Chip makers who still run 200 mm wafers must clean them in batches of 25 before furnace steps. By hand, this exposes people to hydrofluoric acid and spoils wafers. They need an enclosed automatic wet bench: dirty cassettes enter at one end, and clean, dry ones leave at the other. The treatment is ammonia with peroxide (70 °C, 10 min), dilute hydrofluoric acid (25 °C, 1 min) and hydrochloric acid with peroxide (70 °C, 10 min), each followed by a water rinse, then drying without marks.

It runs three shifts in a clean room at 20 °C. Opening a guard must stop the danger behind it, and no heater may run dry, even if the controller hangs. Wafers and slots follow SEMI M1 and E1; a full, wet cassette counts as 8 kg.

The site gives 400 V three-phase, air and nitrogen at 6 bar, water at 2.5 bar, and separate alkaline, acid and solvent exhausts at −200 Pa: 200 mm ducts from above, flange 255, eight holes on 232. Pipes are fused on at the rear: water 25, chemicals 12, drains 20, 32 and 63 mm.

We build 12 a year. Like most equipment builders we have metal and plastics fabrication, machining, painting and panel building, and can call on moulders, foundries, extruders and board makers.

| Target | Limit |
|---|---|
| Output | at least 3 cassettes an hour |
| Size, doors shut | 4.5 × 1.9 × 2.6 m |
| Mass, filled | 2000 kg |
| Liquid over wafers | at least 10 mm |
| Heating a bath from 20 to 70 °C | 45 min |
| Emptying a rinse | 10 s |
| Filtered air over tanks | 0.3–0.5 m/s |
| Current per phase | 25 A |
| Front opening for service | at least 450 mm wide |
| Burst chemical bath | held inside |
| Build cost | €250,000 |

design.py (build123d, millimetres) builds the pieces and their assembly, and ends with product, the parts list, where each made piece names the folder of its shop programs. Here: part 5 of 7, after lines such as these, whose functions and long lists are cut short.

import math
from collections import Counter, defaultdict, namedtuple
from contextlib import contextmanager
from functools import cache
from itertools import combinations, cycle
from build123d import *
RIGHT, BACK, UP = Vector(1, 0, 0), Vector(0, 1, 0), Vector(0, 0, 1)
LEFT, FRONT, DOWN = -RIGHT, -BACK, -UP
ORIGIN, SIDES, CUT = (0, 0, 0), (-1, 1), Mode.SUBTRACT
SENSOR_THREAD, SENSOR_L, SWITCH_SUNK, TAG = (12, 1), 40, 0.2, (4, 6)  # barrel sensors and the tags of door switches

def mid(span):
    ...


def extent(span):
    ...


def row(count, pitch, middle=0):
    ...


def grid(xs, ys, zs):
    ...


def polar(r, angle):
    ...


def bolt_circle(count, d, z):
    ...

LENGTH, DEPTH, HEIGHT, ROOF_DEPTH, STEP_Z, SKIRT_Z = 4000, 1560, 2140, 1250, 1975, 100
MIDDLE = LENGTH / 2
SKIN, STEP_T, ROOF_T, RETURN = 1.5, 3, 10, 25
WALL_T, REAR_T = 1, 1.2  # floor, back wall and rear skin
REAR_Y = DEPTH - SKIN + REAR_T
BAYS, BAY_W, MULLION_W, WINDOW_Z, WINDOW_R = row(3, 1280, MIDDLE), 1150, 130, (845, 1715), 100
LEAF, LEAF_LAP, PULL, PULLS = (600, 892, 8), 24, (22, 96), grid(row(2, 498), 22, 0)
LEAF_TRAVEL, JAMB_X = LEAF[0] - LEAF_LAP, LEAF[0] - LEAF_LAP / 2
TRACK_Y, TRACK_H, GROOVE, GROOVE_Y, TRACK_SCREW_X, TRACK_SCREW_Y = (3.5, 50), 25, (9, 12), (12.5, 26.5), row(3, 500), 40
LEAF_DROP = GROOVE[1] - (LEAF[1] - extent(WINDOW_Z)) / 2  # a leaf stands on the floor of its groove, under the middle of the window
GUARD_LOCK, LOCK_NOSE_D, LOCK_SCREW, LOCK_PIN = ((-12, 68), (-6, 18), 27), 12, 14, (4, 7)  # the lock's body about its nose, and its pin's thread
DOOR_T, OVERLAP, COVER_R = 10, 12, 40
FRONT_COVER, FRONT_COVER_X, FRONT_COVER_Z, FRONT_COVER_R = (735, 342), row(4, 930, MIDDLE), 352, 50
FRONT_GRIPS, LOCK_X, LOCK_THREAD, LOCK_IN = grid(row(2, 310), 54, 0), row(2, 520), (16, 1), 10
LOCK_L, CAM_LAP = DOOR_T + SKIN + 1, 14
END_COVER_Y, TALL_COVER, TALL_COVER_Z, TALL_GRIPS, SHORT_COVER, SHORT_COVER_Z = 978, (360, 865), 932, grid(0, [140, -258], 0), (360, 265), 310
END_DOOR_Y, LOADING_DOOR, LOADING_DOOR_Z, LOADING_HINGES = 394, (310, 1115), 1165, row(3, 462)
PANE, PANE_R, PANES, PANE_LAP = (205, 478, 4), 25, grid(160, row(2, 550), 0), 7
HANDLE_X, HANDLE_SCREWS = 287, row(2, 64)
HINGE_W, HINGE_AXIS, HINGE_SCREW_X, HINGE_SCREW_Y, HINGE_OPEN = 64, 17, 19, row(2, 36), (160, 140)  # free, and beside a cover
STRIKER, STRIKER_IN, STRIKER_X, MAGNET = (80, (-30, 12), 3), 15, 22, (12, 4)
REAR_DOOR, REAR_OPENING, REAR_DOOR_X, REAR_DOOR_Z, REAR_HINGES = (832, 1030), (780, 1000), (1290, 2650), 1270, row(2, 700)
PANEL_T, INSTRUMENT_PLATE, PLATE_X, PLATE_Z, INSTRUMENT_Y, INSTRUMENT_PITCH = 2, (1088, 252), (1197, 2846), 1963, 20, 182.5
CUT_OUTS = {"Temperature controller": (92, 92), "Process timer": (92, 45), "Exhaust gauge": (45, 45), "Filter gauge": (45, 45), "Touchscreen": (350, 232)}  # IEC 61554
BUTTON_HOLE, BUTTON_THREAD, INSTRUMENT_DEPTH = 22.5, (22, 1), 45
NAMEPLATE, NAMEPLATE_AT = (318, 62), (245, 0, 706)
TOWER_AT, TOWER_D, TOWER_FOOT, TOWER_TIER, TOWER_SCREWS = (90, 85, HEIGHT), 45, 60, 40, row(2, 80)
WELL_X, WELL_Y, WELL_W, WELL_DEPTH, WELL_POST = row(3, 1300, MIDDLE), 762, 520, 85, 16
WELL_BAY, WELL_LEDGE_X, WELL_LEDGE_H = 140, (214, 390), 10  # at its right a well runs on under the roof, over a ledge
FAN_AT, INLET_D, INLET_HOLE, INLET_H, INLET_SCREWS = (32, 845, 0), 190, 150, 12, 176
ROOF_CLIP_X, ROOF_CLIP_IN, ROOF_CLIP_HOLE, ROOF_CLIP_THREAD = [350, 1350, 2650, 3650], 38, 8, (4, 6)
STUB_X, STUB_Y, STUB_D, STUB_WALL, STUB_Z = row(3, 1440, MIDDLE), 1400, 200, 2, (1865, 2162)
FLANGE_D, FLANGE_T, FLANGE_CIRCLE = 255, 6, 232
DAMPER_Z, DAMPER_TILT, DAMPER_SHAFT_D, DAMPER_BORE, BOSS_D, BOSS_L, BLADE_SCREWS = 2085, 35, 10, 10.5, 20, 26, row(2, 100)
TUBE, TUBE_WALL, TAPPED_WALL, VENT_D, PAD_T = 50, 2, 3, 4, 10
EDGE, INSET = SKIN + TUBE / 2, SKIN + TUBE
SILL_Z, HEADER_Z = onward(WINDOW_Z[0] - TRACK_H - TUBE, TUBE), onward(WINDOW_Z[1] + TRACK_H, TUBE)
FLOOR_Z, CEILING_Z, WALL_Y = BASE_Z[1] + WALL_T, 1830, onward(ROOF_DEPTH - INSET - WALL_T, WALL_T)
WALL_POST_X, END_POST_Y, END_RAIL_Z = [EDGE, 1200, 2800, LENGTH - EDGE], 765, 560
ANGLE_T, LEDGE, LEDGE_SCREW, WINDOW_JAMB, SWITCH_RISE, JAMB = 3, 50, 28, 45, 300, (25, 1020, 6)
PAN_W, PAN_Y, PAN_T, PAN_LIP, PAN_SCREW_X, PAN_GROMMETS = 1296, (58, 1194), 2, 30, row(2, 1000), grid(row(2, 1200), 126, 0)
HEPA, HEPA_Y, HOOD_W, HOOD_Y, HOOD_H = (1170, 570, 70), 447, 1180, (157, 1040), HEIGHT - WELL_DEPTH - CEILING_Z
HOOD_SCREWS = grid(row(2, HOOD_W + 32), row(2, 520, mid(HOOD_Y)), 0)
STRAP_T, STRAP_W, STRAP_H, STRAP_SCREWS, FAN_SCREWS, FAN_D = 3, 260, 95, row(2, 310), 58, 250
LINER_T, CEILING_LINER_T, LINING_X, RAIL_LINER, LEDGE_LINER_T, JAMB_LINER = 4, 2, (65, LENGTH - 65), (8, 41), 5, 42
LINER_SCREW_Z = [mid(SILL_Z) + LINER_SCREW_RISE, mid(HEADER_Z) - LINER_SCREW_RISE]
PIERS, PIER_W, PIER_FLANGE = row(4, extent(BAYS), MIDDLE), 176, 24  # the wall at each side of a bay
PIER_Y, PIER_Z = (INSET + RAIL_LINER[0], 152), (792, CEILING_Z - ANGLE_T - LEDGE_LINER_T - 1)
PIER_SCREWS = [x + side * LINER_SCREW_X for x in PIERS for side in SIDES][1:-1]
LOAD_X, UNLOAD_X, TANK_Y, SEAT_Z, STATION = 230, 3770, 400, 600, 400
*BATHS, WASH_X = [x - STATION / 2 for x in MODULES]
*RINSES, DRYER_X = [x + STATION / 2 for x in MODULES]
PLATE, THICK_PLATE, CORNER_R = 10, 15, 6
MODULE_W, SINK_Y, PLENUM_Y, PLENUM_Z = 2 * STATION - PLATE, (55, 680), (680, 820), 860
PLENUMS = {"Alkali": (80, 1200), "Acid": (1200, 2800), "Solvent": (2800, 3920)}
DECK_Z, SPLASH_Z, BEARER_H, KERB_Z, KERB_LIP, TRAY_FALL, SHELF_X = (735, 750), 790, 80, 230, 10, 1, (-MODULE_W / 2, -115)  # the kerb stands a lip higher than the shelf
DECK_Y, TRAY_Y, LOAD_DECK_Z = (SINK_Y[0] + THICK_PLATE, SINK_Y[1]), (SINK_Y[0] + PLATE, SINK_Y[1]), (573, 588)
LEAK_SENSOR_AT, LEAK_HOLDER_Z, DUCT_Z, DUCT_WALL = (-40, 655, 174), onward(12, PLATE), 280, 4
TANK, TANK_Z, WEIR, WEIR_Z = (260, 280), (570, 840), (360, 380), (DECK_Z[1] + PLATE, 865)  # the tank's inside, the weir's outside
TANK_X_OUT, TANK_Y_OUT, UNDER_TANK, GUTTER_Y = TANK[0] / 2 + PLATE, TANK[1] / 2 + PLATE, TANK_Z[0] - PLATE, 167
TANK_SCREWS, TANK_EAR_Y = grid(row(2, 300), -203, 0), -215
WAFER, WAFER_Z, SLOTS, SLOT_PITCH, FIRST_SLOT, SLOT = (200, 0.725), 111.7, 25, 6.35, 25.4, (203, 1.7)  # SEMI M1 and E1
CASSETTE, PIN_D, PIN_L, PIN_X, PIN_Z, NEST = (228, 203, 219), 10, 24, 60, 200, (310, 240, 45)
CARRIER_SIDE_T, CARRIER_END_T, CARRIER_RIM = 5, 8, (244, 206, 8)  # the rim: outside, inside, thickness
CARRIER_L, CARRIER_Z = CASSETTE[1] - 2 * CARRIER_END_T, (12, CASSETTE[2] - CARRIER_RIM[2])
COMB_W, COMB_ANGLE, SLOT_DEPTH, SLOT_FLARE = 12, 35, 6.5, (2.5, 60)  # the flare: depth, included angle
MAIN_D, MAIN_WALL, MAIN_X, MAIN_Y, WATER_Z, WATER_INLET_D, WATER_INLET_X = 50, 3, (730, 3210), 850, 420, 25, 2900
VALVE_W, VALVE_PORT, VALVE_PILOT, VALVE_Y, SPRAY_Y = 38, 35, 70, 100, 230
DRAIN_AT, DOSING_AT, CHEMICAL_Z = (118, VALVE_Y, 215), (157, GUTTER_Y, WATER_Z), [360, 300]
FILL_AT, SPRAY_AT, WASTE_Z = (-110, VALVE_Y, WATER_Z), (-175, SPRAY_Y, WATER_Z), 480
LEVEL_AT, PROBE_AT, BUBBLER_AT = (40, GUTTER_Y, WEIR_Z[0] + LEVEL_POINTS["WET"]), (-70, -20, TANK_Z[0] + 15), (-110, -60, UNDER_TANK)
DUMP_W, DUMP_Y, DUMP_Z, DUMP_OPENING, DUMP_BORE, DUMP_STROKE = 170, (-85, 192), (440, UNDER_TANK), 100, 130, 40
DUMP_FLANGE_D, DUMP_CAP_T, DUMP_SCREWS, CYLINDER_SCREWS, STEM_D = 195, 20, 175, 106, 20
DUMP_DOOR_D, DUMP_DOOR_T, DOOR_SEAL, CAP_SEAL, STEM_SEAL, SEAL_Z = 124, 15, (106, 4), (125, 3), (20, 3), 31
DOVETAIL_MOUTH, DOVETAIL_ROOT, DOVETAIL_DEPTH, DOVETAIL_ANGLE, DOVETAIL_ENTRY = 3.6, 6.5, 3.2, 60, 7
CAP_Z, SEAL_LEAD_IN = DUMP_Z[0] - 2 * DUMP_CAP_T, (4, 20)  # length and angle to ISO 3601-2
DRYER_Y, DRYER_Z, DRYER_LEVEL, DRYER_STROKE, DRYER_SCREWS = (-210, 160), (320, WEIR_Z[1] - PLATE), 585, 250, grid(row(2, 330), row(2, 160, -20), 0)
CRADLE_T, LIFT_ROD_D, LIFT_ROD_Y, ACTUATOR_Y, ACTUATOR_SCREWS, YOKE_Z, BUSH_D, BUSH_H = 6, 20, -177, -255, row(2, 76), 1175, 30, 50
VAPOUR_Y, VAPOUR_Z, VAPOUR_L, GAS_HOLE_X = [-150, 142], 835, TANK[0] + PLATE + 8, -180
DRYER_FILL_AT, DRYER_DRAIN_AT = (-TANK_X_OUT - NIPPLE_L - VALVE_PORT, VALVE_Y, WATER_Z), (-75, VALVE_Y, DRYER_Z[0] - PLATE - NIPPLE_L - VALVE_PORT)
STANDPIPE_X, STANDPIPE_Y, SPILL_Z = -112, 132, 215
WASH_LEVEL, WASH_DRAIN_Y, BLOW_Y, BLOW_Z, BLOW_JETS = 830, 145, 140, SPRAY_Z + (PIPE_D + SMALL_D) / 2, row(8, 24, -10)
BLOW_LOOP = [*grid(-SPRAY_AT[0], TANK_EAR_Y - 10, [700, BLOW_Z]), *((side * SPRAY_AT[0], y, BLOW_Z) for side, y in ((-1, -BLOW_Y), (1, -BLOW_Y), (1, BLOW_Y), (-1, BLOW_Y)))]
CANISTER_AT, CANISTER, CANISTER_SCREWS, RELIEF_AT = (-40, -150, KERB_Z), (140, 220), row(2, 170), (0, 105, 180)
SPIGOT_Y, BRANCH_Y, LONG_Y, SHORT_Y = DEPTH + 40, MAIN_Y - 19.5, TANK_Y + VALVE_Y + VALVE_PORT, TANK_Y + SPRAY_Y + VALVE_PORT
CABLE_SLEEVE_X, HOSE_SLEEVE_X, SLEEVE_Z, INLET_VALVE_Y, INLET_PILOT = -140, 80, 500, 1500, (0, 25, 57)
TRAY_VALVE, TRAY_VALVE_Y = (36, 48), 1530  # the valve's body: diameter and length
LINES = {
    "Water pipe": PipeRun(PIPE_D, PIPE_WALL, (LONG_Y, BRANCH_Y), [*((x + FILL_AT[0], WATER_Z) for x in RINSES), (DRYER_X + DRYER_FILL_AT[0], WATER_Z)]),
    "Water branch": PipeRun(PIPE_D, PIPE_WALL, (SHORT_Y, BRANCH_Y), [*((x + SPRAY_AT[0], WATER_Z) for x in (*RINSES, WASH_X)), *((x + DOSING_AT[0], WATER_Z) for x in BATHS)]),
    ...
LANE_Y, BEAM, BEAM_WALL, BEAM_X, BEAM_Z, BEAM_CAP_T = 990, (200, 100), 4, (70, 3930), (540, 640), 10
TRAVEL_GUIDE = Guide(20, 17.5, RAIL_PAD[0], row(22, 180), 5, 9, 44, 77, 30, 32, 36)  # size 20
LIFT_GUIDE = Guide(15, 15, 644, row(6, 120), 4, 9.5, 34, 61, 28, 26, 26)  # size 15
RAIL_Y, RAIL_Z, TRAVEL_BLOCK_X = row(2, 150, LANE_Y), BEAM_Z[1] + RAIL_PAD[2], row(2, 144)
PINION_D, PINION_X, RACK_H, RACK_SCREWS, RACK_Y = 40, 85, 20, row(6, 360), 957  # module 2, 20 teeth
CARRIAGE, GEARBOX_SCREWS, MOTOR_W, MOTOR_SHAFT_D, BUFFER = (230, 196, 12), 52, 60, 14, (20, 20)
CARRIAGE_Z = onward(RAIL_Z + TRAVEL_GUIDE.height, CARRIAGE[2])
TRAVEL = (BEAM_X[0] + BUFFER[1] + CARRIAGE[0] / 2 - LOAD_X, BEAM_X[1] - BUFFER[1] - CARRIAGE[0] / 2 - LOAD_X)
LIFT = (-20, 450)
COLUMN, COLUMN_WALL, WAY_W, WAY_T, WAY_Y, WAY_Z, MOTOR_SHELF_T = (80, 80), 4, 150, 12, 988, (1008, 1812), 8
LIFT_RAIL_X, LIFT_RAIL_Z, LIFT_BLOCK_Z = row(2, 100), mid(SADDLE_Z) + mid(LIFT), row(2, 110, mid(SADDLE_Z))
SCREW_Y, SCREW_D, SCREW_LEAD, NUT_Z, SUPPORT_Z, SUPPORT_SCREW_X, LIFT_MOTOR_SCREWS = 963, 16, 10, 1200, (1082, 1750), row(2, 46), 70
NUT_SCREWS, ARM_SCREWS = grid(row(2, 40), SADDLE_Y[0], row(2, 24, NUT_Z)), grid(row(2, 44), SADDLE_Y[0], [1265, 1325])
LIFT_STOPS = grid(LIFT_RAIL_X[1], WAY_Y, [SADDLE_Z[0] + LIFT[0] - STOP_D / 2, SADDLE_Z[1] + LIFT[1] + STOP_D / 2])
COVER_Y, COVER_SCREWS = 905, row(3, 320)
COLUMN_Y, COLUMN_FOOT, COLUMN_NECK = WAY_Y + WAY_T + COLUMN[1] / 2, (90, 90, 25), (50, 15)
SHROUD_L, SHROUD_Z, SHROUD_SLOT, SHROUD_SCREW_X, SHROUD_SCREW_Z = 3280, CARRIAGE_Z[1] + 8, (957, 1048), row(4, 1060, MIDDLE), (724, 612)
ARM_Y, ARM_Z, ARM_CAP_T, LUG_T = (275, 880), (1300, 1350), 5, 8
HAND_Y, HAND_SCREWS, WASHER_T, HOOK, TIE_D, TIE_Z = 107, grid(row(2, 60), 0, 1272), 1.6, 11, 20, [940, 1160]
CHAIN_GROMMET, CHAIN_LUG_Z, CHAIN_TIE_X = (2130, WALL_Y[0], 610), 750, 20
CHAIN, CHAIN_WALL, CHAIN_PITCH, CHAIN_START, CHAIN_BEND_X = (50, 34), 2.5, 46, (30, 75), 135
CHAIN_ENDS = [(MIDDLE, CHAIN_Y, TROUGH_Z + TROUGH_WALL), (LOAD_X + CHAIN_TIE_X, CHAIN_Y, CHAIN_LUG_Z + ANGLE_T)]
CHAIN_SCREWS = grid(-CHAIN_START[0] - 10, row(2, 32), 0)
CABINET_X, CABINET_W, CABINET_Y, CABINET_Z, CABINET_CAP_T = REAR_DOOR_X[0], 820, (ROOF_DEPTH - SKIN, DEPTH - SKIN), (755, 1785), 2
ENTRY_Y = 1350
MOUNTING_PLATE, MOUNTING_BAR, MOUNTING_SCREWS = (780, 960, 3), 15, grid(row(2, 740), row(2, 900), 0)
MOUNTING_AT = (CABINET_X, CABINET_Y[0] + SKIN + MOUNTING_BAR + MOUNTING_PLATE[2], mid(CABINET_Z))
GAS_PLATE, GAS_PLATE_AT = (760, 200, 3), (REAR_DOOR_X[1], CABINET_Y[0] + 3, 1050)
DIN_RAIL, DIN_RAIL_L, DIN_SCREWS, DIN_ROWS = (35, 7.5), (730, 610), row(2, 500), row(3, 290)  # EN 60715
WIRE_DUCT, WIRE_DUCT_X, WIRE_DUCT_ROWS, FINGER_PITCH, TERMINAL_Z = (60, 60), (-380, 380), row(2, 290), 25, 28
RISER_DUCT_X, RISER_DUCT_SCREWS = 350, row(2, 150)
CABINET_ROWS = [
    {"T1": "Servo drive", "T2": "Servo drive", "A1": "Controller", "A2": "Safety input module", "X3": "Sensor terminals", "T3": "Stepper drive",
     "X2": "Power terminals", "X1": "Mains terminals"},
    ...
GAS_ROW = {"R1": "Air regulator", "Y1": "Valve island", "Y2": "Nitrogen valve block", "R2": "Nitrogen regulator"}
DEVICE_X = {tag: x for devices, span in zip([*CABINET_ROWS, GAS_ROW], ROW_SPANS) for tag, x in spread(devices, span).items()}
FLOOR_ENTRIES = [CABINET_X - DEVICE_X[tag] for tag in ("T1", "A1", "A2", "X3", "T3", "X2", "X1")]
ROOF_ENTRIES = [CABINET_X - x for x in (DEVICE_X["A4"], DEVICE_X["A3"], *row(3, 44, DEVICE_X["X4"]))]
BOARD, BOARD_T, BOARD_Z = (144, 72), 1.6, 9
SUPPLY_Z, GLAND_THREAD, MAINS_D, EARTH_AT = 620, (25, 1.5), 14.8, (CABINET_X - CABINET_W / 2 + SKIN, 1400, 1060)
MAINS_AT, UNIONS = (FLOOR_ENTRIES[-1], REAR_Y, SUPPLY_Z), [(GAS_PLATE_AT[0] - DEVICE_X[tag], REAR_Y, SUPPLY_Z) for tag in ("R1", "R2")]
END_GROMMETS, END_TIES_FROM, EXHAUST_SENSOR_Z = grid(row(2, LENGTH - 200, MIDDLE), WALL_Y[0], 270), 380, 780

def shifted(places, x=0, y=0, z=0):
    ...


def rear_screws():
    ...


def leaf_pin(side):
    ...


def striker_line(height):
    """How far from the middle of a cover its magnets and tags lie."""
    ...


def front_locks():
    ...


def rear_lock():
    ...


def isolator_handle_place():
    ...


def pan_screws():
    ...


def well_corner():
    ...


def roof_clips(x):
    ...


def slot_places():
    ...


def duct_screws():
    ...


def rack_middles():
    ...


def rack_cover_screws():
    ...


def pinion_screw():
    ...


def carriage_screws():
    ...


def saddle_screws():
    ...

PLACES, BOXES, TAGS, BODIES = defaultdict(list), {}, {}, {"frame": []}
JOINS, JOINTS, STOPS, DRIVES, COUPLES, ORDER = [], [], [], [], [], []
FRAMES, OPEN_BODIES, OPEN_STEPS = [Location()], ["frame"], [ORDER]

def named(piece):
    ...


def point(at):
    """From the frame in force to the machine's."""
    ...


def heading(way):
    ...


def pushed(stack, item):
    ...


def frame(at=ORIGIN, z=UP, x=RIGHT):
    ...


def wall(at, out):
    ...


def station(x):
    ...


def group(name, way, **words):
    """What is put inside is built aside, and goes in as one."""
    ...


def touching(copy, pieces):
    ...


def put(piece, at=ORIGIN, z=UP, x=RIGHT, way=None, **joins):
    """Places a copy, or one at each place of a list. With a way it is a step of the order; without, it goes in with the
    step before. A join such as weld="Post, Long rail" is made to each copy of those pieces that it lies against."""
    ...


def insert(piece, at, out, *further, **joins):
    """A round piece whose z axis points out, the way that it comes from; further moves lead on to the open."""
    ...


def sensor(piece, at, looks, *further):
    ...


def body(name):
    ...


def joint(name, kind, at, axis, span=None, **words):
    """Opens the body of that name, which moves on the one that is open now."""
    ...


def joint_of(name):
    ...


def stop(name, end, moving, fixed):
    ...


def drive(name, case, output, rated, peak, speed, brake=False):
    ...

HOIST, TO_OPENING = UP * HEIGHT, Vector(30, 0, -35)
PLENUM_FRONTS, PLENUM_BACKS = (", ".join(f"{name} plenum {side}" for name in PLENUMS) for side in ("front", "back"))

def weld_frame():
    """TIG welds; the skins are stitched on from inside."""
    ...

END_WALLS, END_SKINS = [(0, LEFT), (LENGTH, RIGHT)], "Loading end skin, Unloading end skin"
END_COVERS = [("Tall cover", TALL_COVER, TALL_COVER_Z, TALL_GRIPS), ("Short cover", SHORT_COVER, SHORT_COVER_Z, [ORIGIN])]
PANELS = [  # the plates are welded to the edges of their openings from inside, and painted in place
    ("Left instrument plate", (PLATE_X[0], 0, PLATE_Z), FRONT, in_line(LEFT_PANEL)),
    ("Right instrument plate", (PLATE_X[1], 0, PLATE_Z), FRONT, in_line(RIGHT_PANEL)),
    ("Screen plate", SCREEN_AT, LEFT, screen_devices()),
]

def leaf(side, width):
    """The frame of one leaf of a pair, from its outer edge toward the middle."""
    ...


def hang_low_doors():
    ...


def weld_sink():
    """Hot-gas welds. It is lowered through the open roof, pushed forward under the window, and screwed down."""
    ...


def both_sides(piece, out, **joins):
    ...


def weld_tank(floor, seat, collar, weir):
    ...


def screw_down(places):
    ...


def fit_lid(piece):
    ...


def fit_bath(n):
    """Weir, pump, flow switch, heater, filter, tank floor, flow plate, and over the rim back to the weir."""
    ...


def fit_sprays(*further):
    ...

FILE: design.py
def fit_rinse(n):
    with group(f"rinse {n}", HOIST):
        weld_tank("Rinse floor", "Rinse grid", "Rinse gutter", "Weir")
        put("Overflow chute", way=BACK * 60, weld="Tank wall, Rinse floor, Rinse gutter")
        put("Dump box", way=DOWN * 20, weld="Rinse floor")
        put("Dump flange", way=DOWN * 20, weld="Dump box")
        put("Fill riser", Vector(FILL_AT) + UP * VALVE_PORT, way=DOWN * 150, weld="Rinse floor")
        put("Valve", FILL_AT, way=LEFT * 60, weld="Fill riser, Water pipe")
        put("Bubbler", BUBBLER_AT, way=DOWN * 20)
        name, door_z = f"dump {n}", UNDER_TANK - DUMP_DOOR_T - CAP_Z
        with group(f"dump valve {n}", DOWN * 200), frame(UP * CAP_Z):
            put("Dump cap")
            put("Stem seal", UP * SEAL_Z, way=UP * 20, press="Dump cap")
            put("Cap seal", UP * SEAL_Z, way=UP * 20)
            cylinder = put("Dump cylinder", way=DOWN * 180)
            with joint(name, "slide", ORIGIN, DOWN, (0, DUMP_STROKE)):
                rod = put("Dump rod")
            insert("Plastic screw M6x25", bolt_circle(4, CYLINDER_SCREWS, -10), DOWN)
            with body(name):
                door = put("Dump door", UP * door_z, way=UP * 25)
                put("Door seal", UP * (door_z + DUMP_DOOR_T - DOVETAIL_DEPTH + DOOR_SEAL[1] / 2), way=UP * 25)
        insert("Plastic screw M6x30", bolt_circle(4, DUMP_SCREWS, CAP_Z), DOWN)
    stop(name, 0, door, f"Rinse floor-{n}")
    stop(name, 1, rod, cylinder)
    drive(name, cylinder, rod, 660, 780, 100)
    screw_down(TANK_SCREWS)
    fit_sprays()


def fit_hand_wash():
    with group("hand wash", HOIST):
        put("Hand wash floor")
        put("Wash standpipe", (0, WASH_DRAIN_Y, WEIR_Z[0]), way=UP * 20, weld="Hand wash floor")
        put("Weir", way=UP * 100, weld="Hand wash floor")
    screw_down(TANK_SCREWS)
    put("Hand wash elbow", way=[DOWN * 242, RIGHT * 100], weld="Hand wash floor")
    fit_sprays(RIGHT * 260)
    with group("blow loop", HOIST):
        put("Blow loop", weld="Spray loop")
        insert("Blow loop cap", BLOW_LOOP[-1], RIGHT, weld="Blow loop")
    put("Alcohol canister", CANISTER_AT, way=[UP * 10, Vector(STATION - CANISTER_AT[0], -CANISTER_AT[1], 0), HOIST])
    insert("Plastic screw M6x20", shifted(grid(CANISTER_SCREWS, 0, 8), *CANISTER_AT), UP, UP * 230, FRONT * 100, RIGHT * 220)


def fit_dryer():
    """The cradle lowers the cassette under water, and draws it up slowly into nitrogen with alcohol vapour."""
    side_x, sides = TANK_X_OUT - PLATE / 2, "Dryer side, Dryer port side"
    with group("dryer", HOIST):
        put("Dryer floor")
        with joint("dryer lift", "slide", (0, ACTUATOR_Y, WEIR_Z[1]), DOWN, (0, DRYER_STROKE)), group("cradle", UP * 100):
            put("Dryer cradle")
            put("Cradle rod", (0, LIFT_ROD_Y, YOKE_Z), way=UP * 20, weld="Dryer cradle")
        put("Standpipe", (STANDPIPE_X, STANDPIPE_Y, DRYER_Z[0]), way=UP * 20, weld="Dryer floor")
        put("Dryer port side", LEFT * side_x, way=LEFT * 20, weld="Dryer floor")
        put("Dryer side", RIGHT * side_x, way=RIGHT * 20, weld="Dryer floor")
        put("Vapour bar", grid(TANK[0] / 2, VAPOUR_Y, VAPOUR_Z), LEFT, DOWN, LEFT * 290, weld=sides)
        put("Dryer top", way=UP * 350, weld=sides)
        put("Dryer end", BACK * (DRYER_Y[1] - PLATE / 2), way=BACK * 20, weld=f"Dryer floor, Dryer top, {sides}")
        put("Pipe nipple", Vector(DRYER_DRAIN_AT) + UP * VALVE_PORT, way=DOWN * 20, weld="Dryer floor")
        put("Valve", DRYER_DRAIN_AT, way=RIGHT * 60, weld="Pipe nipple")
        put("Dryer end", BACK * (DRYER_Y[0] + PLATE / 2), way=FRONT * 20, weld=f"Dryer floor, Dryer top, {sides}")
        for side in SIDES:
            put("Dryer lug", BACK * mid([y for _, y, _ in DRYER_SCREWS]), x=RIGHT * side, way=RIGHT * side * 20, weld=sides)
    screw_down(DRYER_SCREWS)
    put("Dryer elbow", way=[LEFT * 60, UP * 50], weld="Dryer floor")
    put("Pipe nipple", Vector(DRYER_FILL_AT) + RIGHT * VALVE_PORT, RIGHT, BACK, LEFT * 20, weld="Dryer port side")
    put("Valve", DRYER_FILL_AT, RIGHT, DOWN, LEFT * 20, weld="Pipe nipple, Water pipe")
    put("Cradle bush", (0, LIFT_ROD_Y, WEIR_Z[1]), way=HOIST, weld="Dryer top")
    with frame((0, ACTUATOR_Y, DECK_Z[1])):
        actuator = put("Dryer actuator", way=HOIST)
        with body("dryer lift"):
            rod = put("Dryer actuator rod")
        insert("Plastic screw M6x25", grid(ACTUATOR_SCREWS, 0, 10), UP)
    with body("dryer lift"):
        put("Cradle yoke", UP * YOKE_Z, way=HOIST)
        insert("Cap screw M8x20", grid(0, [ACTUATOR_Y, LIFT_ROD_Y], YOKE_Z + LUG_T), UP)
    stop("dryer lift", 1, rod, actuator)
    drive("dryer lift", actuator, rod, 300, 450, 50, True)
    fit_lid("Dryer lid")


def lay(piece, serves, way=BACK, *further):
    """Straight lengths are pushed through the walls, and fused to what they serve."""
    line = LINES[piece]
    put(piece, [(x, line.y[0], z) for x, z in line.places], BACK, way=[way * extent(line.y), *further], weld=serves)


def fit_pipes():
    with group("water header", [BACK * 10, DOWN * 80]):
        put("Water header", (MAIN_X[0], MAIN_Y, WATER_Z), RIGHT, BACK, weld="Water pipe, Water branch")
        for x, out in zip(MAIN_X, (LEFT, RIGHT)):
            insert("Header cap", (x, MAIN_Y, WATER_Z), out, weld="Water header")
    lay("Water inlet", "Water header")
    lay("Drain pipe", "Drain manifold")
    lay("Dryer drain pipe", "Valve")
    lay("Waste pipe", "Dump box")
    lay("Tail pipe", "Hand wash elbow, Dryer elbow")
    # The casings are shut at the rear and open over the leak trays
    for piece in ("Drain casing", "Feed casing", "Tray drain pipe", "Dryer tray pipe", "Plenum drain pipe"):
        lay(piece, f"{PLENUM_FRONTS}, {PLENUM_BACKS}")
    put("Tray valve", [(x, TRAY_VALVE_Y, z) for x, z in LINES["Tray drain pipe"].places], way=BACK * 40, weld="Tray drain pipe")
    drains, feeds = LINES["Drain casing"], LINES["Feed casing"]
    insert("Casing seal", [(x, drains.y[1], z) for x, z in drains.places], BACK, BACK * 40, press="Drain casing")
    for n, (x, z) in enumerate(feeds.places, 1):
        with group(f"feeds {n}", BACK * (SPIGOT_Y - SHORT_Y)):
            put("Inlet valve", (x, INLET_VALVE_Y, z))
            put("Chemical pipe", grid(x, SHORT_Y, CHEMICAL_Z), BACK, way=FRONT * 20, weld="Inlet valve, Dosing valve")
    insert("Grommet", [CHAIN_GROMMET, *END_GROMMETS], BACK, UP * 30, snap="Back wall")


def fit_exhaust(n, room):
    put("Cross duct", UP * DUCT_Z, FRONT, RIGHT, BACK * 750, weld=f"{room} plenum back")
    with group(f"riser {n}", BACK * 300):
        put("Riser duct", UP * DUCT_Z, UP, LEFT, weld="Cross duct")
        clip = put("Duct clip", UP * (STUB_Z[0] - 5), way=UP * 40, clamp="Riser duct")
        sensor("Exhaust sensor", (STUB_D / 2 - DUCT_WALL - 2, 0, EXHAUST_SENSOR_Z), LEFT)
    name, (across, rise) = f"damper {n}", polar(1, DAMPER_TILT)
    with group(f"stub {n}", UP * 150):
        stub = put("Exhaust stub", UP * STUB_Z[0])
        put("Stub foot", UP * STEP_Z, way=DOWN * 130, weld="Exhaust stub")
        put("Stub flange", UP * (STUB_Z[1] - FLANGE_T), way=UP * 20, weld="Exhaust stub")
        with frame(UP * DAMPER_Z, LEFT, FRONT):
            insert("Damper boss", UP * (STUB_D / 2 - 3), UP, weld="Exhaust stub")
            insert("Damper bush", DOWN * (STUB_D / 2 - 3), DOWN, weld="Exhaust stub")
        with frame(UP * DAMPER_Z, LEFT, Vector(0, -across, rise)), joint(name, "hinge", ORIGIN, UP):
            shaft = put("Damper shaft", way=UP * 240)
            put("Damper blade", BACK * 3, BACK, UP, [BACK * 3, Vector(rise, across, 0) * 200])
            insert("Button screw M4x8", grid(0, 3 + SKIN, BLADE_SCREWS), BACK)
            put("Damper knob", UP * (STUB_D / 2 + 24), way=UP * 30)
            insert("Set screw M5x6", (0, 11, STUB_D / 2 + 32), BACK)
        joint_of(name)["holds_by"] = [put("Thumb screw", (10 - BOSS_L - STUB_D / 2, 0, DAMPER_Z + DAMPER_SHAFT_D / 2), way=UP * 15), shaft]
    JOINS.append([clip, stub, "clamp"])
    for side in SIDES:
        insert("Button screw M5x8", [place for place in bolt_circle(4, FLANGE_CIRCLE, STEP_Z + STEP_T) if side * place[0] > 0], UP, RIGHT * side * 100)


def screw_rails(screw, places, out, blocks, along):
    """The blocks are pushed along for the first two screws of each rail."""
    places = sorted(places, key=along.dot)
    insert(screw, places[4:], out)
    insert(screw, places[:4], out)
    OPEN_STEPS[-1][-1]["aside"] = {copy: list(along * 200) for copy in named(blocks)}


def fit_shrouds():
    with frame((MIDDLE, RACK_Y, RAIL_Z + RACK_H)):
        put("Rack cover", way=HOIST)
        insert("Button screw M4x8", rack_cover_screws(), UP)
    put("Front rail shroud", way=HOIST)
    insert("Plastic screw M6x20", grid(SHROUD_SCREW_X, PLENUM_Y[1] + LINER_T, SHROUD_SCREW_Z[0]), BACK)
    put("Rear rail shroud", way=HOIST)
    insert("Button screw M5x8", grid(SHROUD_SCREW_X, LANE_Y + BEAM[0] / 2 + LINER_T, SHROUD_SCREW_Z[1]), BACK)


def weld_carrier():
    """Hot-gas welds."""
    end_y, centre, (drop, across) = CARRIER_L / 2 + CARRIER_END_T / 2, UP * WAFER_Z, polar(1, COMB_ANGLE)
    put("Carrier end", BACK * end_y)
    for side in SIDES:
        inward = Vector(-side * across, 0, drop)
        put("Carrier comb", centre - inward * WAFER[0] / 2, inward, BACK, FRONT * 20, weld="Carrier end")
    bearers = named("Carrier comb")
    for side in SIDES:
        put("Carrier side", RIGHT * side * (CASSETTE[0] - CARRIER_SIDE_T) / 2, UP, BACK, FRONT * 20, weld="Carrier end")
        put("Carrier comb", centre + RIGHT * side * SLOT[0] / 2, LEFT * side, BACK, LEFT * side * 60, weld="Carrier end, Carrier side")
    put("Carrier end", FRONT * end_y, way=FRONT * 20, weld="Carrier side, Carrier comb")
    put("Carrier rim", UP * CARRIER_Z[1], way=UP * 20, weld="Carrier side, Carrier end")
    for side in SIDES:
        insert("Carrier pin", grid(row(2, 2 * PIN_X), side * CASSETTE[1] / 2, PIN_Z), BACK * side, weld="Carrier end", rests="Hand plate")
    put("Wafer", grid(0, slot_places()[::4], WAFER_Z), way=UP * CASSETTE[2])
    JOINS.extend([comb, wafer, "rests"] for wafer in named("Wafer") for comb in bearers)


def fit_robot():
    for side in SIDES:
        put("Lane screen", (MIDDLE, PLENUM_Y[1] - PLATE / 2, 0), x=LEFT * side, way=HOIST, weld="Plenum top, Lane screen")
    for y in RAIL_Y:
        put("Travel rail", (MIDDLE, y, RAIL_Z), way=HOIST)
        with body("travel"):
            put("Travel block", grid([LOAD_X + x for x in TRAVEL_BLOCK_X], y, RAIL_Z))
    screw_rails("Cap screw M5x20", shifted(grid(TRAVEL_GUIDE.screws, RAIL_Y, RAIL_Z + TRAVEL_GUIDE.seat), MIDDLE), UP, "Travel block", RIGHT)
    for middle in rack_middles():
        rack = put("Rack", (MIDDLE - middle, RACK_Y, RAIL_Z), way=HOIST)
        insert("Cap screw M5x20", shifted(grid(RACK_SCREWS, RACK_Y, RAIL_Z + RACK_H - 8), MIDDLE - middle), UP)
    fit_shrouds()
    buffers = [insert("Buffer", (x, LANE_Y, mid(CARRIAGE_Z) - 4), out) for x, out in zip(BEAM_X, (RIGHT, LEFT))]

    with frame(RIGHT * LOAD_X), joint("travel", "slide", (0, LANE_Y, CARRIAGE_Z[0]), RIGHT, TRAVEL, after={"lift": LIFT[1]}):
        with group("robot", [UP * LIFT[1], Vector(60, -20, 0), HOIST]):
            carriage = put("Carriage plate")
            put("Column foot", (0, COLUMN_Y, CARRIAGE_Z[1]), way=UP * 20, weld="Carriage plate")
            put("Column", (0, COLUMN_Y, CARRIAGE_Z[1] + COLUMN_FOOT[2]), way=UP * 20, weld="Column foot")
            put("Way plate", BACK * WAY_Y, way=FRONT * 20, weld="Column")
            put("Motor shelf", UP * WAY_Z[0], way=FRONT * 20, weld="Column")
            put("Column cap", UP * WAY_Z[1], way=UP * 20, weld="Column")
            put("Chain lug", UP * CHAIN_LUG_Z, way=BACK * 20, weld="Column")
            with frame((PINION_X, LANE_Y, CARRIAGE_Z[1])):
                travel_motor = put("Travel motor", way=UP * 70)
                with joint("pinion", "hinge", ORIGIN, UP):
                    travel_shaft = put("Travel motor shaft")
                insert("Cap screw M5x20", bolt_circle(4, GEARBOX_SCREWS, -CARRIAGE[2]), DOWN)
                with body("pinion"), frame(UP * (RAIL_Z + 1 - CARRIAGE_Z[1])):
                    pinion = put("Pinion", way=DOWN * 35)
                    insert("Set screw M5x6", pinion_screw(), RIGHT)
            fit_lift()
            with body("frame"):
                put("Energy chain", LEFT * LOAD_X, way=BACK * 80)
            with frame(LEFT * LOAD_X + CHAIN_ENDS[1]):
                put("Chain bracket")
                insert("Button screw M4x8", shifted(CHAIN_SCREWS, z=SKIN), UP)
        for side in SIDES:
            insert("Cap screw M5x16", [place for place in shifted(carriage_screws(), z=-2) if side * place.X > 0], UP, UP * 15, RIGHT * side * 60)
        with body("lift"), group("load", [UP * NEST[2], LEFT * 500], aside={copy: [0, 0, LIFT[1]] for copy in BODIES["lift"]}), frame((0, TANK_Y, SEAT_Z)):
            weld_carrier()
    with frame(CHAIN_ENDS[0]):
        insert("Button screw M4x8", shifted(CHAIN_SCREWS, z=CHAIN_WALL), UP, UP * 40, FRONT * 10)
    for end, buffer in enumerate(buffers):
        stop("travel", end, carriage, buffer)
    COUPLES.append({"follows": "pinion", "drive": "travel", "ratio": -360 / (math.pi * PINION_D), "between": [pinion, rack], "unit": True})
    drive("travel", travel_motor, travel_shaft, 570, 1200, 500, True)


def fit_lift():
    with frame((0, SCREW_Y, WAY_Z[0] - MOTOR_SHELF_T)):
        motor = put("Lift motor", way=DOWN * 40)
        with joint("lift screw", "hinge", ORIGIN, UP):
            shaft = put("Lift motor shaft")
        insert("Cap screw M5x16", bolt_circle(4, LIFT_MOTOR_SCREWS, MOTOR_SHELF_T), UP)
        with body("lift screw"):
            put("Coupling", UP * 12, way=UP * 25, clamp="Lift motor shaft")
    with frame(BACK * SCREW_Y):
        with body("lift screw"):
            screw = put("Ball screw", way=[UP * 22, FRONT * 80], clamp="Coupling")
        put("Screw support", grid(0, 0, SUPPORT_Z))
        with joint("lift", "slide", UP * NUT_Z, UP, LIFT):
            nut = put("Ball nut")
        insert("Cap screw M6x40", grid(SUPPORT_SCREW_X, -7, SUPPORT_Z), FRONT)
    for x in LIFT_RAIL_X:
        put("Lift rail", (x, WAY_Y, LIFT_RAIL_Z), FRONT, UP, FRONT * 90)
        with body("lift"):
            put("Lift block", grid(x, WAY_Y, LIFT_BLOCK_Z), FRONT, UP)
    screw_rails("Cap screw M4x20", shifted(grid(LIFT_RAIL_X, WAY_Y - LIFT_GUIDE.seat, LIFT_GUIDE.screws), z=LIFT_RAIL_Z), FRONT, "Lift block", UP)
    pins = [insert("Lift stop", place, FRONT) for place in LIFT_STOPS]
    with body("lift"):
        saddle = put("Saddle", way=FRONT * 60)
        insert("Cap screw M4x30", shifted(saddle_screws(), y=8), FRONT)
        insert("Cap screw M5x25", NUT_SCREWS, FRONT)
        with group("arm", FRONT * 40):
            put("Arm tube", (0, ARM_Y[0], mid(ARM_Z)), BACK, UP)
            for y, out in zip(ARM_Y, (FRONT, BACK)):
                insert("Arm cap", (0, y, mid(ARM_Z)), out, weld="Arm tube")
            put("Arm neck", way=BACK * 20, weld="Arm cap")
            put("Arm flange", way=BACK * 20, weld="Arm neck")
            with frame(BACK * TANK_Y):
                both_sides("Arm lug", RIGHT * 1.5, weld="Arm tube")
        for place in shifted(ARM_SCREWS, y=-LUG_T):
            insert("Cap screw M6x20", place, FRONT, RIGHT * place.X * 5)
        with frame(BACK * TANK_Y):
            with group("hand", DOWN * 60):
                put("Hand tie", grid(-20, -HAND_Y, TIE_Z), BACK)
                for side in SIDES:
                    put("Hand plate", BACK * side * (HAND_Y + PLATE / 2), way=BACK * side * 20, weld="Hand tie")
            for side in SIDES:
                insert("Washer M6", shifted(HAND_SCREWS, y=side * (HAND_Y + PLATE)), BACK * side)
                insert("Alloy screw M6x20", shifted(HAND_SCREWS, y=side * (HAND_Y + PLATE + WASHER_T)), BACK * side)
    for side in SIDES:
        put("Column cover", UP * mid(WAY_Z), UP * side, RIGHT * side, RIGHT * side * 80)
        insert("Button screw M4x8", shifted(grid(side * (WAY_W / 2 + SKIN), WAY_Y + WAY_T / 2, COVER_SCREWS), z=mid(WAY_Z)), RIGHT * side)
    for end, pin in enumerate(pins):
        stop("lift", end, saddle, pin)
    COUPLES.append({"follows": "lift screw", "drive": "lift", "ratio": -360 / SCREW_LEAD, "between": [screw, nut], "unit": True})
    drive("lift", motor, shaft, 700, 2000, 250, True)


def fit_guard_lock(*further):
    """From behind its seat; further moves lead on to the open."""
    put("Guard lock", way=[DOWN * 20, *further])
    insert("Cap screw M4x30", (LOCK_SCREW, 0, -GUARD_LOCK[2]), DOWN, *further)


def hang_sliding_doors(n):
    def leaf_frame(side, y):
        return wall((side * LEAF_TRAVEL / 2, y - LEAF[2] / 2, mid(WINDOW_Z) - LEAF_DROP), FRONT)

    leaves = []
    with group(f"sliding doors {n}", BACK * 110):
        put("Door track", UP * SILL_Z[1])
        for side, y, hand in zip(SIDES, GROOVE_Y[::-1], ("left", "right")):
            name = f"{hand} door {n}"
            with leaf_frame(side, y), joint(name, "slide", ORIGIN, LEFT * side, (0, LEAF_TRAVEL)):
                leaves.append((name, side, y, put("Sliding door", way=BACK * 20)))
                put("Flush pull", PULLS, way=UP * 8, glue="Sliding door")
                if hand == "left":
                    put("Lap seal", (LEAF_TRAVEL / 2, LEAF_DROP, 0), way=UP * 30, glue="Sliding door")
        put("Door track", UP * HEADER_Z[0], DOWN, LEFT, UP * 20)
    insert("Cap screw M5x30", grid(TRACK_SCREW_X, TRACK_SCREW_Y, WINDOW_Z[0]), UP, BACK * 80)
    insert("Cap screw M5x30", grid(TRACK_SCREW_X, TRACK_SCREW_Y, WINDOW_Z[1]), DOWN, BACK * 80)
    for name, side, y, door in leaves:
        with leaf_frame(side, y), body(name):
            insert("Lock pin", leaf_pin(side), RIGHT * side, DOWN * 120)
        with frame((side * (JAMB_X + ANGLE_T), y, mid(WINDOW_Z) + side * SWITCH_RISE), LEFT * side, UP * side):
            fit_guard_lock(BACK * 120)
        for end, jamb in enumerate((f"Left window jamb-{n}", f"Window jamb-{n}")[::-side]):
            stop(name, end, door, jamb)


@contextmanager
def hinged(piece, hinges, way, opens=HINGE_OPEN[0]):
    name = f"{piece.lower()} {len(PLACES[piece]) + 1}"
    screws = [y + step for y in hinges for step in HINGE_SCREW_Y]
    with joint(name, "hinge", (0, hinges[0], HINGE_AXIS), FRONT, (0, opens)), group(name, way):
        put(piece)
        yield name
        for y in hinges:
            with body("frame"):
                base = put("Hinge base", BACK * y, way=UP * 20)
            flap = put("Hinge leaf", BACK * y)
        insert("Button screw M5x16", grid(HINGE_SCREW_X, screws, HINGE_AXIS), UP)
    insert("Button screw M5x25", grid(-HINGE_SCREW_X, screws, HINGE_AXIS), UP)
    joint_of(name)["holds_by"] = [base, flap]


def fit_lock(at, x=RIGHT):
    """Its cam lies behind the skin, toward y."""
    name = f"lock {len(PLACES['Lock cam']) + 1}"
    with frame(at, UP, x):
        barrel = put("Lock barrel", way=UP * 25)
        with joint(name, "hinge", ORIGIN, UP):
            joint_of(name)["holds_by"] = [barrel, put("Lock plug")]
            put("Lock cam", DOWN * LOCK_L, way=DOWN * 10)
    return name

def fit_end_switches():
    for x, out in END_WALLS:
        for side in SIDES:
            with wall((x, END_DOOR_Y, LOADING_DOOR_Z), out), frame((side * STRIKER_X, striker_line(LOADING_DOOR[1]), -SKIN - STRIKER[2]), UP, RIGHT * side):
                fit_guard_lock(DOWN * 60)
        for _, size, z, _ in END_COVERS:
            with wall((x, END_COVER_Y, z), out):
                sensor("Door switch", (STRIKER_X, striker_line(size[1]), -SKIN - SWITCH_SUNK), UP, DOWN * 60, LEFT * out.X * 300)


def hang_doors_and_covers():
    for x, out in END_WALLS:
        for side in SIDES:
            with wall((x, END_DOOR_Y, LOADING_DOOR_Z), out), leaf(side, LOADING_DOOR[0]):
                pin = (LOADING_DOOR[0] - STRIKER_X, -side * striker_line(LOADING_DOOR[1]), 0)
                with hinged("Loading door", LOADING_HINGES, UP * 40, HINGE_OPEN[side == out.X]):
                    put("Window pane", RIGHT * PANES[0][0], way=DOWN * 10, glue="Loading door")
                    insert("Lock pin", pin, DOWN)
                    put("Bow handle", (HANDLE_X, 0, DOOR_T), way=UP * 10)
                    insert("Button screw M5x16", grid(HANDLE_X, HANDLE_SCREWS, 0), DOWN)
        for piece, size, z, grips in END_COVERS:
            name, line = f"{piece.lower()} {len(PLACES[piece]) + 1}", striker_line(size[1])
            with wall((x, END_COVER_Y, z), out):
                with joint(name, "slide", ORIGIN, UP, (0, 100), loose=True), group(name, UP * 40):
                    put(piece)
                    put("Cover button", grid(row(2, size[0] - 2 * COVER_R), COVER_R - size[1] / 2, 0), way=DOWN * 20, glue=piece)
                    magnet = put("Magnet", grid(0, [-line, line], -SKIN), way=DOWN * 10, glue=piece)
                    put("Door tag", (STRIKER_X, line, 0), way=DOWN * 10, glue=piece)
                    put("Recessed grip", shifted(grips, z=DOOR_T), way=UP * 30, snap=piece)
                joint_of(name)["holds_by"] = [magnet, *touching(magnet, "Striker")]
    for n, x in enumerate(FRONT_COVER_X, 1):
        name = f"front cover {n}"
        with wall((x, 0, FRONT_COVER_Z), FRONT), joint(name, "slide", ORIGIN, UP, (0, 100), comes_out=True):
            tilt = {"at": point((0, FRONT_COVER[1] / 2, 0)), "axis": heading(LEFT), "angle": 2.5}
            with group(name, [FRONT * CAM_LAP, UP * 40], turn=tilt):
                put("Front cover")
                put("Cover cleat", FRONT * (FRONT_COVER[1] / 2 - OVERLAP), way=DOWN * 20, glue="Front cover")
                put("Recessed grip", shifted(FRONT_GRIPS, z=DOOR_T), way=UP * 30, snap="Front cover")
                joint_of(name)["after"] = {fit_lock(place): 90 for place in front_locks()}


def fit_panel(piece, at, out, devices):
    with wall(at, out):
        for device, x, y in devices:
            with frame((x, y, PANEL_T)):
                if device in CUT_OUTS:
                    insert(device, ORIGIN, UP, snap=piece)
                    continue
                guarded = device == "Stop button"
                if guarded:
                    insert("Stop guard", ORIGIN, UP)
                insert(device, UP * 2 * guarded, UP)
                put("Ring nut", DOWN * PANEL_T, way=DOWN * (INSTRUMENT_DEPTH + TUBE))


def line_chamber():
    """The PP strips are welded to the sink and to each other; the PVC is bonded to the posts with elastic adhesive."""
    way = [BACK * (LEDGE + 10), HOIST]
    put("Rail liner", UP * LINER_SCREW_Z[0], way=way, weld="Fascia, Apron liner")
    with group("header lining", way):
        put("Rail liner", UP * LINER_SCREW_Z[1])
        put("Ledge liner", (LINING_X[0], INSET + ANGLE_T, CEILING_Z - ANGLE_T), RIGHT, DOWN, UP * 20, weld="Rail liner")
    for x, out in END_WALLS:
        face, inward = x - out.X * INSET, -out
        for corner, first, second in (((face, INSET), out, BACK), ((face + out.X * JAMB_LINER, END_POST_Y - TUBE / 2), inward, FRONT)):
            leg = first if first.cross(second).Z > 0 else second
            put("Jamb liner", (*corner, LOAD_DECK_Z[1]), UP, leg, [second * 100, inward * 80, HOIST], glue="Post")
        put("End liner", RIGHT * face + inward * LINER_T / 2, way=[BACK * 60, inward * 14, HOIST], glue="Post, Jamb liner")


def cover_piers():
    """Once the guard locks are wired, their covers are carried in through the end doorways."""
    for x in reversed(PIERS[1:-1]):
        put("Mullion liner", RIGHT * x, way=[BACK * 45, LEFT * (x - LOAD_X), BACK * 60, DOWN * 150])
    for piece, x in (("Left corner liner", PIERS[0]), ("Right corner liner", PIERS[-1])):
        put(piece, RIGHT * x, way=[BACK * 105, DOWN * 150])
    for z in LINER_SCREW_Z:
        insert("Button screw M5x16", grid(PIER_SCREWS, PIER_Y[0] + LINER_T, z), BACK, BACK * 110, UP * (ARM_Z[1] - z))


def fit_ceiling():
    for x, place in zip(WELL_X, ("Loading", "Middle", "Unloading")):
        with frame((x, 0, CEILING_Z)):
            with group(f"pan {len(PLACES['Ceiling pan']) + 1}", UP * 320):
                put("Ceiling pan")
                put("Knife edge", (0, HEPA_Y, PAN_T), way=UP * 40, weld="Ceiling pan")
                put(f"{place} ceiling liner", DOWN * CEILING_LINER_T / 2, way=DOWN * 20, glue="Ceiling pan")
                if x != WELL_X[-1]:
                    put("Pan gasket", RIGHT * extent(WELL_X) / 2, way=RIGHT * 20, glue="Ceiling pan")
            insert("Button screw M5x8", pan_screws(), UP)
            put("Grommet", PAN_GROMMETS, way=UP * 10, snap="Ceiling pan")


def fit_fan_unit(n):
    put("Air filter", (0, HEPA_Y, PAN_T), way=UP * 320, rests="Ceiling pan")
    with frame(FAN_AT):
        with group(f"fan {n}", UP * 320):
            put("Fan strap")
            motor = put("Fan motor", UP * STRAP_H, way=UP * 20)
            with joint(f"fan {n}", "hinge", UP * STRAP_H, UP):
                wheel = put("Fan wheel", UP * STRAP_H)
            insert("Cap screw M4x10", bolt_circle(4, FAN_SCREWS, STRAP_H - STRAP_T), DOWN)
        insert("Button screw M4x8", grid(STRAP_SCREWS, 0, PAN_T + STRAP_T), UP)
    drive(f"fan {n}", motor, wheel, 0.5, 0.8, 15000)
    with group(f"hood {n}", UP * 320):
        put("Fan hood")
        put("Hood front", BACK * (HOOD_Y[0] - SKIN), way=FRONT * 20, weld="Fan hood")
        put("Hood back", BACK * HOOD_Y[1], way=BACK * 20, weld="Fan hood")
        with frame((0, WELL_Y, HOOD_H)):
            put("Well wall", RIGHT * WELL_BAY / 2, way=UP * 20, weld="Fan hood")
            put("Well post", well_corner(), way=UP * 100, weld="Fan hood")
            put("Well ledge", way=UP * 100, weld="Fan hood")
            put("Well rim", way=UP * 20, weld="Well wall, Well post")
        with frame(UP * HOOD_H + FAN_AT):
            put("Inlet ring", DOWN * SKIN, way=DOWN * 20)
            insert("Fan guard", ORIGIN, UP)
            insert("Button screw M4x16", bolt_circle(3, INLET_SCREWS, PANEL_T), UP)
        insert("Cable grommet", (FAN_AT[0], HOOD_Y[1], STRAP_H + 10), BACK, snap="Hood back")
    insert("Button screw M4x8", shifted(HOOD_SCREWS, z=PAN_T + SKIN), UP)


def fit_rail(rail, y, devices):
    put(rail, BACK * y, way=UP * 20)
    insert("Button screw M4x8", grid(DIN_SCREWS, y, 1), UP)
    for tag, piece in devices.items():
        TAGS[tag] = put(piece, (DEVICE_X[tag], y, DIN_RAIL[1]), way=UP * 20, snap=rail)


def fit_controls():
    with wall(GAS_PLATE_AT, BACK):
        fit_rail("Device rail", 0, GAS_ROW)
    insert("Grommet", grid(FLOOR_ENTRIES, ENTRY_Y, CABINET_Z[0]), DOWN, snap="Cabinet floor")
    insert("Grommet", grid(ROOF_ENTRIES, ENTRY_Y, CABINET_Z[1]), UP, snap="Cabinet roof")
    with wall(MOUNTING_AT, BACK):
        with group("controls", UP * 300):
            put("Mounting plate")
            for y, devices in zip(DIN_ROWS, CABINET_ROWS):
                fit_rail("Device rail" if y < 0 else "Short device rail", y, devices)
            put("Interlock board", (DEVICE_X["A5"], 0, DIN_RAIL[1] + BOARD_Z), way=UP * 20, snap="Board holder")
            put("Wire duct", grid(0, WIRE_DUCT_ROWS, 0), way=UP * 20)
            put("Short wire duct", RIGHT * RISER_DUCT_X, UP, BACK, UP * 80)
            insert("Button screw M4x8", shifted(duct_screws(), z=2), UP, UP * WIRE_DUCT[1])
        insert("Cap screw M6x16", MOUNTING_SCREWS, UP)


def close_up():
    """Roof, tower, rear skin and rear doors."""
    pitch, first = extent(WELL_X), WELL_X[0]
    panels = [("Loading roof panel", 0, [270]), *(("Middle roof panel", x, row(2, 440, pitch / 2)) for x in WELL_X[:2]), ("Unloading roof panel", WELL_X[2], [first - 270])]
    for n, (piece, x, ribs) in enumerate(panels, 1):
        with frame((x, 0, HEIGHT)), group(f"roof {n}", UP * 80):
            put(piece)
            put("Roof rib", grid(ribs, ROOF_DEPTH / 2, -ROOF_T), way=DOWN * 20, weld=piece)
            put("Roof clip", roof_clips(ROOF_CLIP_X[n - 1] - x), way=DOWN * 10, snap="Roof rail")
    with frame(TOWER_AT):
        put("Tower base", way=UP * 20)
        for k, colour in enumerate(("Green", "Amber", "Red")):
            put(f"{colour} lamp", UP * (TOWER_FOOT + k * TOWER_TIER))
        insert("Button screw M5x12", grid(TOWER_SCREWS, 0, 5), UP)
    with group("rear skin", BACK * 60):
        put("Rear skin")
        for fitting, nut, places in (("Bulkhead union", "Ring nut", UNIONS), ("Cable gland", "Gland nut", [MAINS_AT])):
            insert(fitting, places, BACK)
            put(nut, shifted(places, y=-REAR_T), BACK, way=FRONT * 20)
    insert("Button screw M5x8", rear_screws(), BACK)
    for piece, x in zip(("Cabinet door", "Gas panel door"), REAR_DOOR_X):
        with wall((x + REAR_DOOR[0] / 2, REAR_Y, REAR_DOOR_Z), BACK):
            with hinged(piece, REAR_HINGES, [LEFT * CAM_LAP, UP * 40]) as name:
                put("Bow handle", (rear_lock()[0] - 40, 0, DOOR_T), way=UP * 10)
                insert("Button screw M5x16", grid(rear_lock()[0] - 40, HANDLE_SCREWS, 0), DOWN)
                joint_of(name)["after"] = {fit_lock(rear_lock(), FRONT): 90}
            if x == CABINET_X:
                with body(name):
                    insert("Isolator handle", isolator_handle_place(), UP)


def put_together():
    weld_frame()
    fit_end_switches()
    hang_low_doors()
    weld_sink()
    for n, x in enumerate(BAYS, 1):
        with frame(RIGHT * x):
            hang_sliding_doors(n)
    line_chamber()
    for n, (bath, rinse) in enumerate(zip(BATHS, RINSES), 1):
        with station(bath):
            fit_bath(n)
        with station(rinse):
            fit_rinse(n)
    with station(WASH_X):
        fit_hand_wash()
    with station(DRYER_X):
        fit_dryer()
    fit_pipes()
    for n, (x, room) in enumerate(zip(STUB_X, PLENUMS), 1):
        with frame((x, STUB_Y, 0)):
            fit_exhaust(n, room)
    fit_robot()
    for each in PANELS:
        fit_panel(*each)
    with wall(NAMEPLATE_AT, FRONT):
        put("Nameplate", way=UP * 20, glue="Front skin")
    fit_ceiling()
    fit_controls()
    cover_piers()
    for n, x in enumerate(WELL_X, 1):
        with frame((x, 0, CEILING_Z)):
            fit_fan_unit(n)
    hang_doors_and_covers()
    close_up()


# ---------------------------------------------------------------- wiring
# A way is a list of places: its two terminals, and between them holds and plain points. Where ways part, a point is a breakout.

Cable = namedtuple("Cable", "kind d")
MAINS_CABLE, HEATER_CABLE, PUMP_CABLE, FAN_CABLE = Cable("5x6 cable", MAINS_D), Cable("3x2.5 cable", 8.5), Cable("3x0.75 cable", 5.7), Cable("5x0.75 cable", 7)
SERVO_CABLE, ENCODER_CABLE = Cable("6x0.75 screened chain cable", 8.1), Cable("4x0.25 screened twisted-pair chain cable", 5.3)
STEPPER_CABLE, EARTHED_STEPPER_CABLE = Cable("10x0.34 screened cable", 7.5), Cable("11x0.34 screened cable", 8.2)
SENSOR_CABLE, SIGNAL_CABLE, SWITCH_CABLE = Cable("3x0.25 screened cable", 4.8), Cable("20x0.14 screened cable", 7.2), Cable("4x0.25 cable", 4.5)
PRESSURE_CABLE, LEVEL_CABLE, LOCK_CABLE = Cable("4x0.25 screened cable", 5.3), Cable("5x0.25 screened cable", 5.7), Cable("5x0.25 cable", 5.2)
BUS_CABLE, PAIR_CABLE, NETWORK_CABLE = Cable("4x0.5 twisted-pair cable", 5.5), Cable("2x0.5 cable", 4.5), Cable("Cat6", 5.5)
PILOT_HOSE, AIR_HOSE, GAS_HOSE, SUPPLY_HOSE = Cable("PU hose 4x2.5", 4), Cable("PU hose 6x4", 6), Cable("PFA hose 6x4", 6), Cable("PFA hose 12x9", 12)
VAPOUR_HOSE = Cable("conductive PFA hose 6x4", 6)
COLOURS = {"PE": "green-yellow", "N": "blue", "0V": "blue"}
CORE_COLOURS = "brown black grey white red green yellow pink violet orange".split()
BRANCH_PITCH, TIE_PITCH, EASY_BEND, SLACK = 100, 300, 45, (1.02, 1.04)
PLUG_LENGTHS = {"ferrule": 5, "pluggable": 10, "M8": 30, "M12": 40, "M17": 25}

HARNESSES, STAYS, LEANS = [], {}, {}


def via(*places):
    return [tuple(point(place)) for place in places]


def stay(kind, at, **words):
    STAYS[via(at)[0]] = kind, words
    return via(at)


def within(copy):
    piece, n = copy.rsplit("-", 1)
    return pushed(FRAMES, PLACES[piece][int(n) - 1])


def terminal(copy, by, at, out, straight, across=RIGHT, **words):
    """In the copy's own frame: the end, and the point to which the line leaves it straight."""
    with within(copy):
        return stay("ends", at, on=copy, by=by, out=heading(out), row=heading(across), **words) + via(Vector(at) + out * straight)


def tie(copy, at, along, side):
    """At a face of the copy; the bundle lies on that side of it."""
    LEANS[via(at)[0]] = Vector(heading(side))
    return stay("holds", at, tie=copy, along=heading(along))


def grip(copy, at):
    with within(copy):
        return stay("holds", at, by=copy, along=heading(UP))


def along_bar(bar, origin, along, side, start, end):
    """From one branch of a tie bar to another, each given by its distance along it."""
    first, last = (BRANCH_PITCH * round(distance / BRANCH_PITCH) for distance in (start, end))
    step, way = BRANCH_PITCH // 2 * (1 if last >= first else -1), []
    for distance in range(first, last + step, step):
        place = Vector(origin) + along * distance
        way += tie(bar, place, along, side) if distance % TIE_PITCH == TIE_PITCH / 2 else via(place)
        LEANS[way[-1]] = side
    return way


def turn(a, b, c):
    return (Vector(b) - a).get_angle(Vector(c) - b)


def cut_length(points):
    """Along the points with their corners rounded."""
    length = sum((b - a).length for a, b in zip(points, points[1:]))
    for a, b, c in zip(points, points[1:], points[2:]):
        half = math.radians(max(turn(a, b, c), 1)) / 2
        leg = min(EASY_BEND * math.tan(half), (b - a).length, (c - b).length)
        length -= 2 * leg * (1 - half / math.tan(half))
    return length


def stand_off(place):
    words = STAYS[place][1] if place in STAYS else {}
    return PLUG_LENGTHS.get(words.get("by", "none").split()[0], 0)
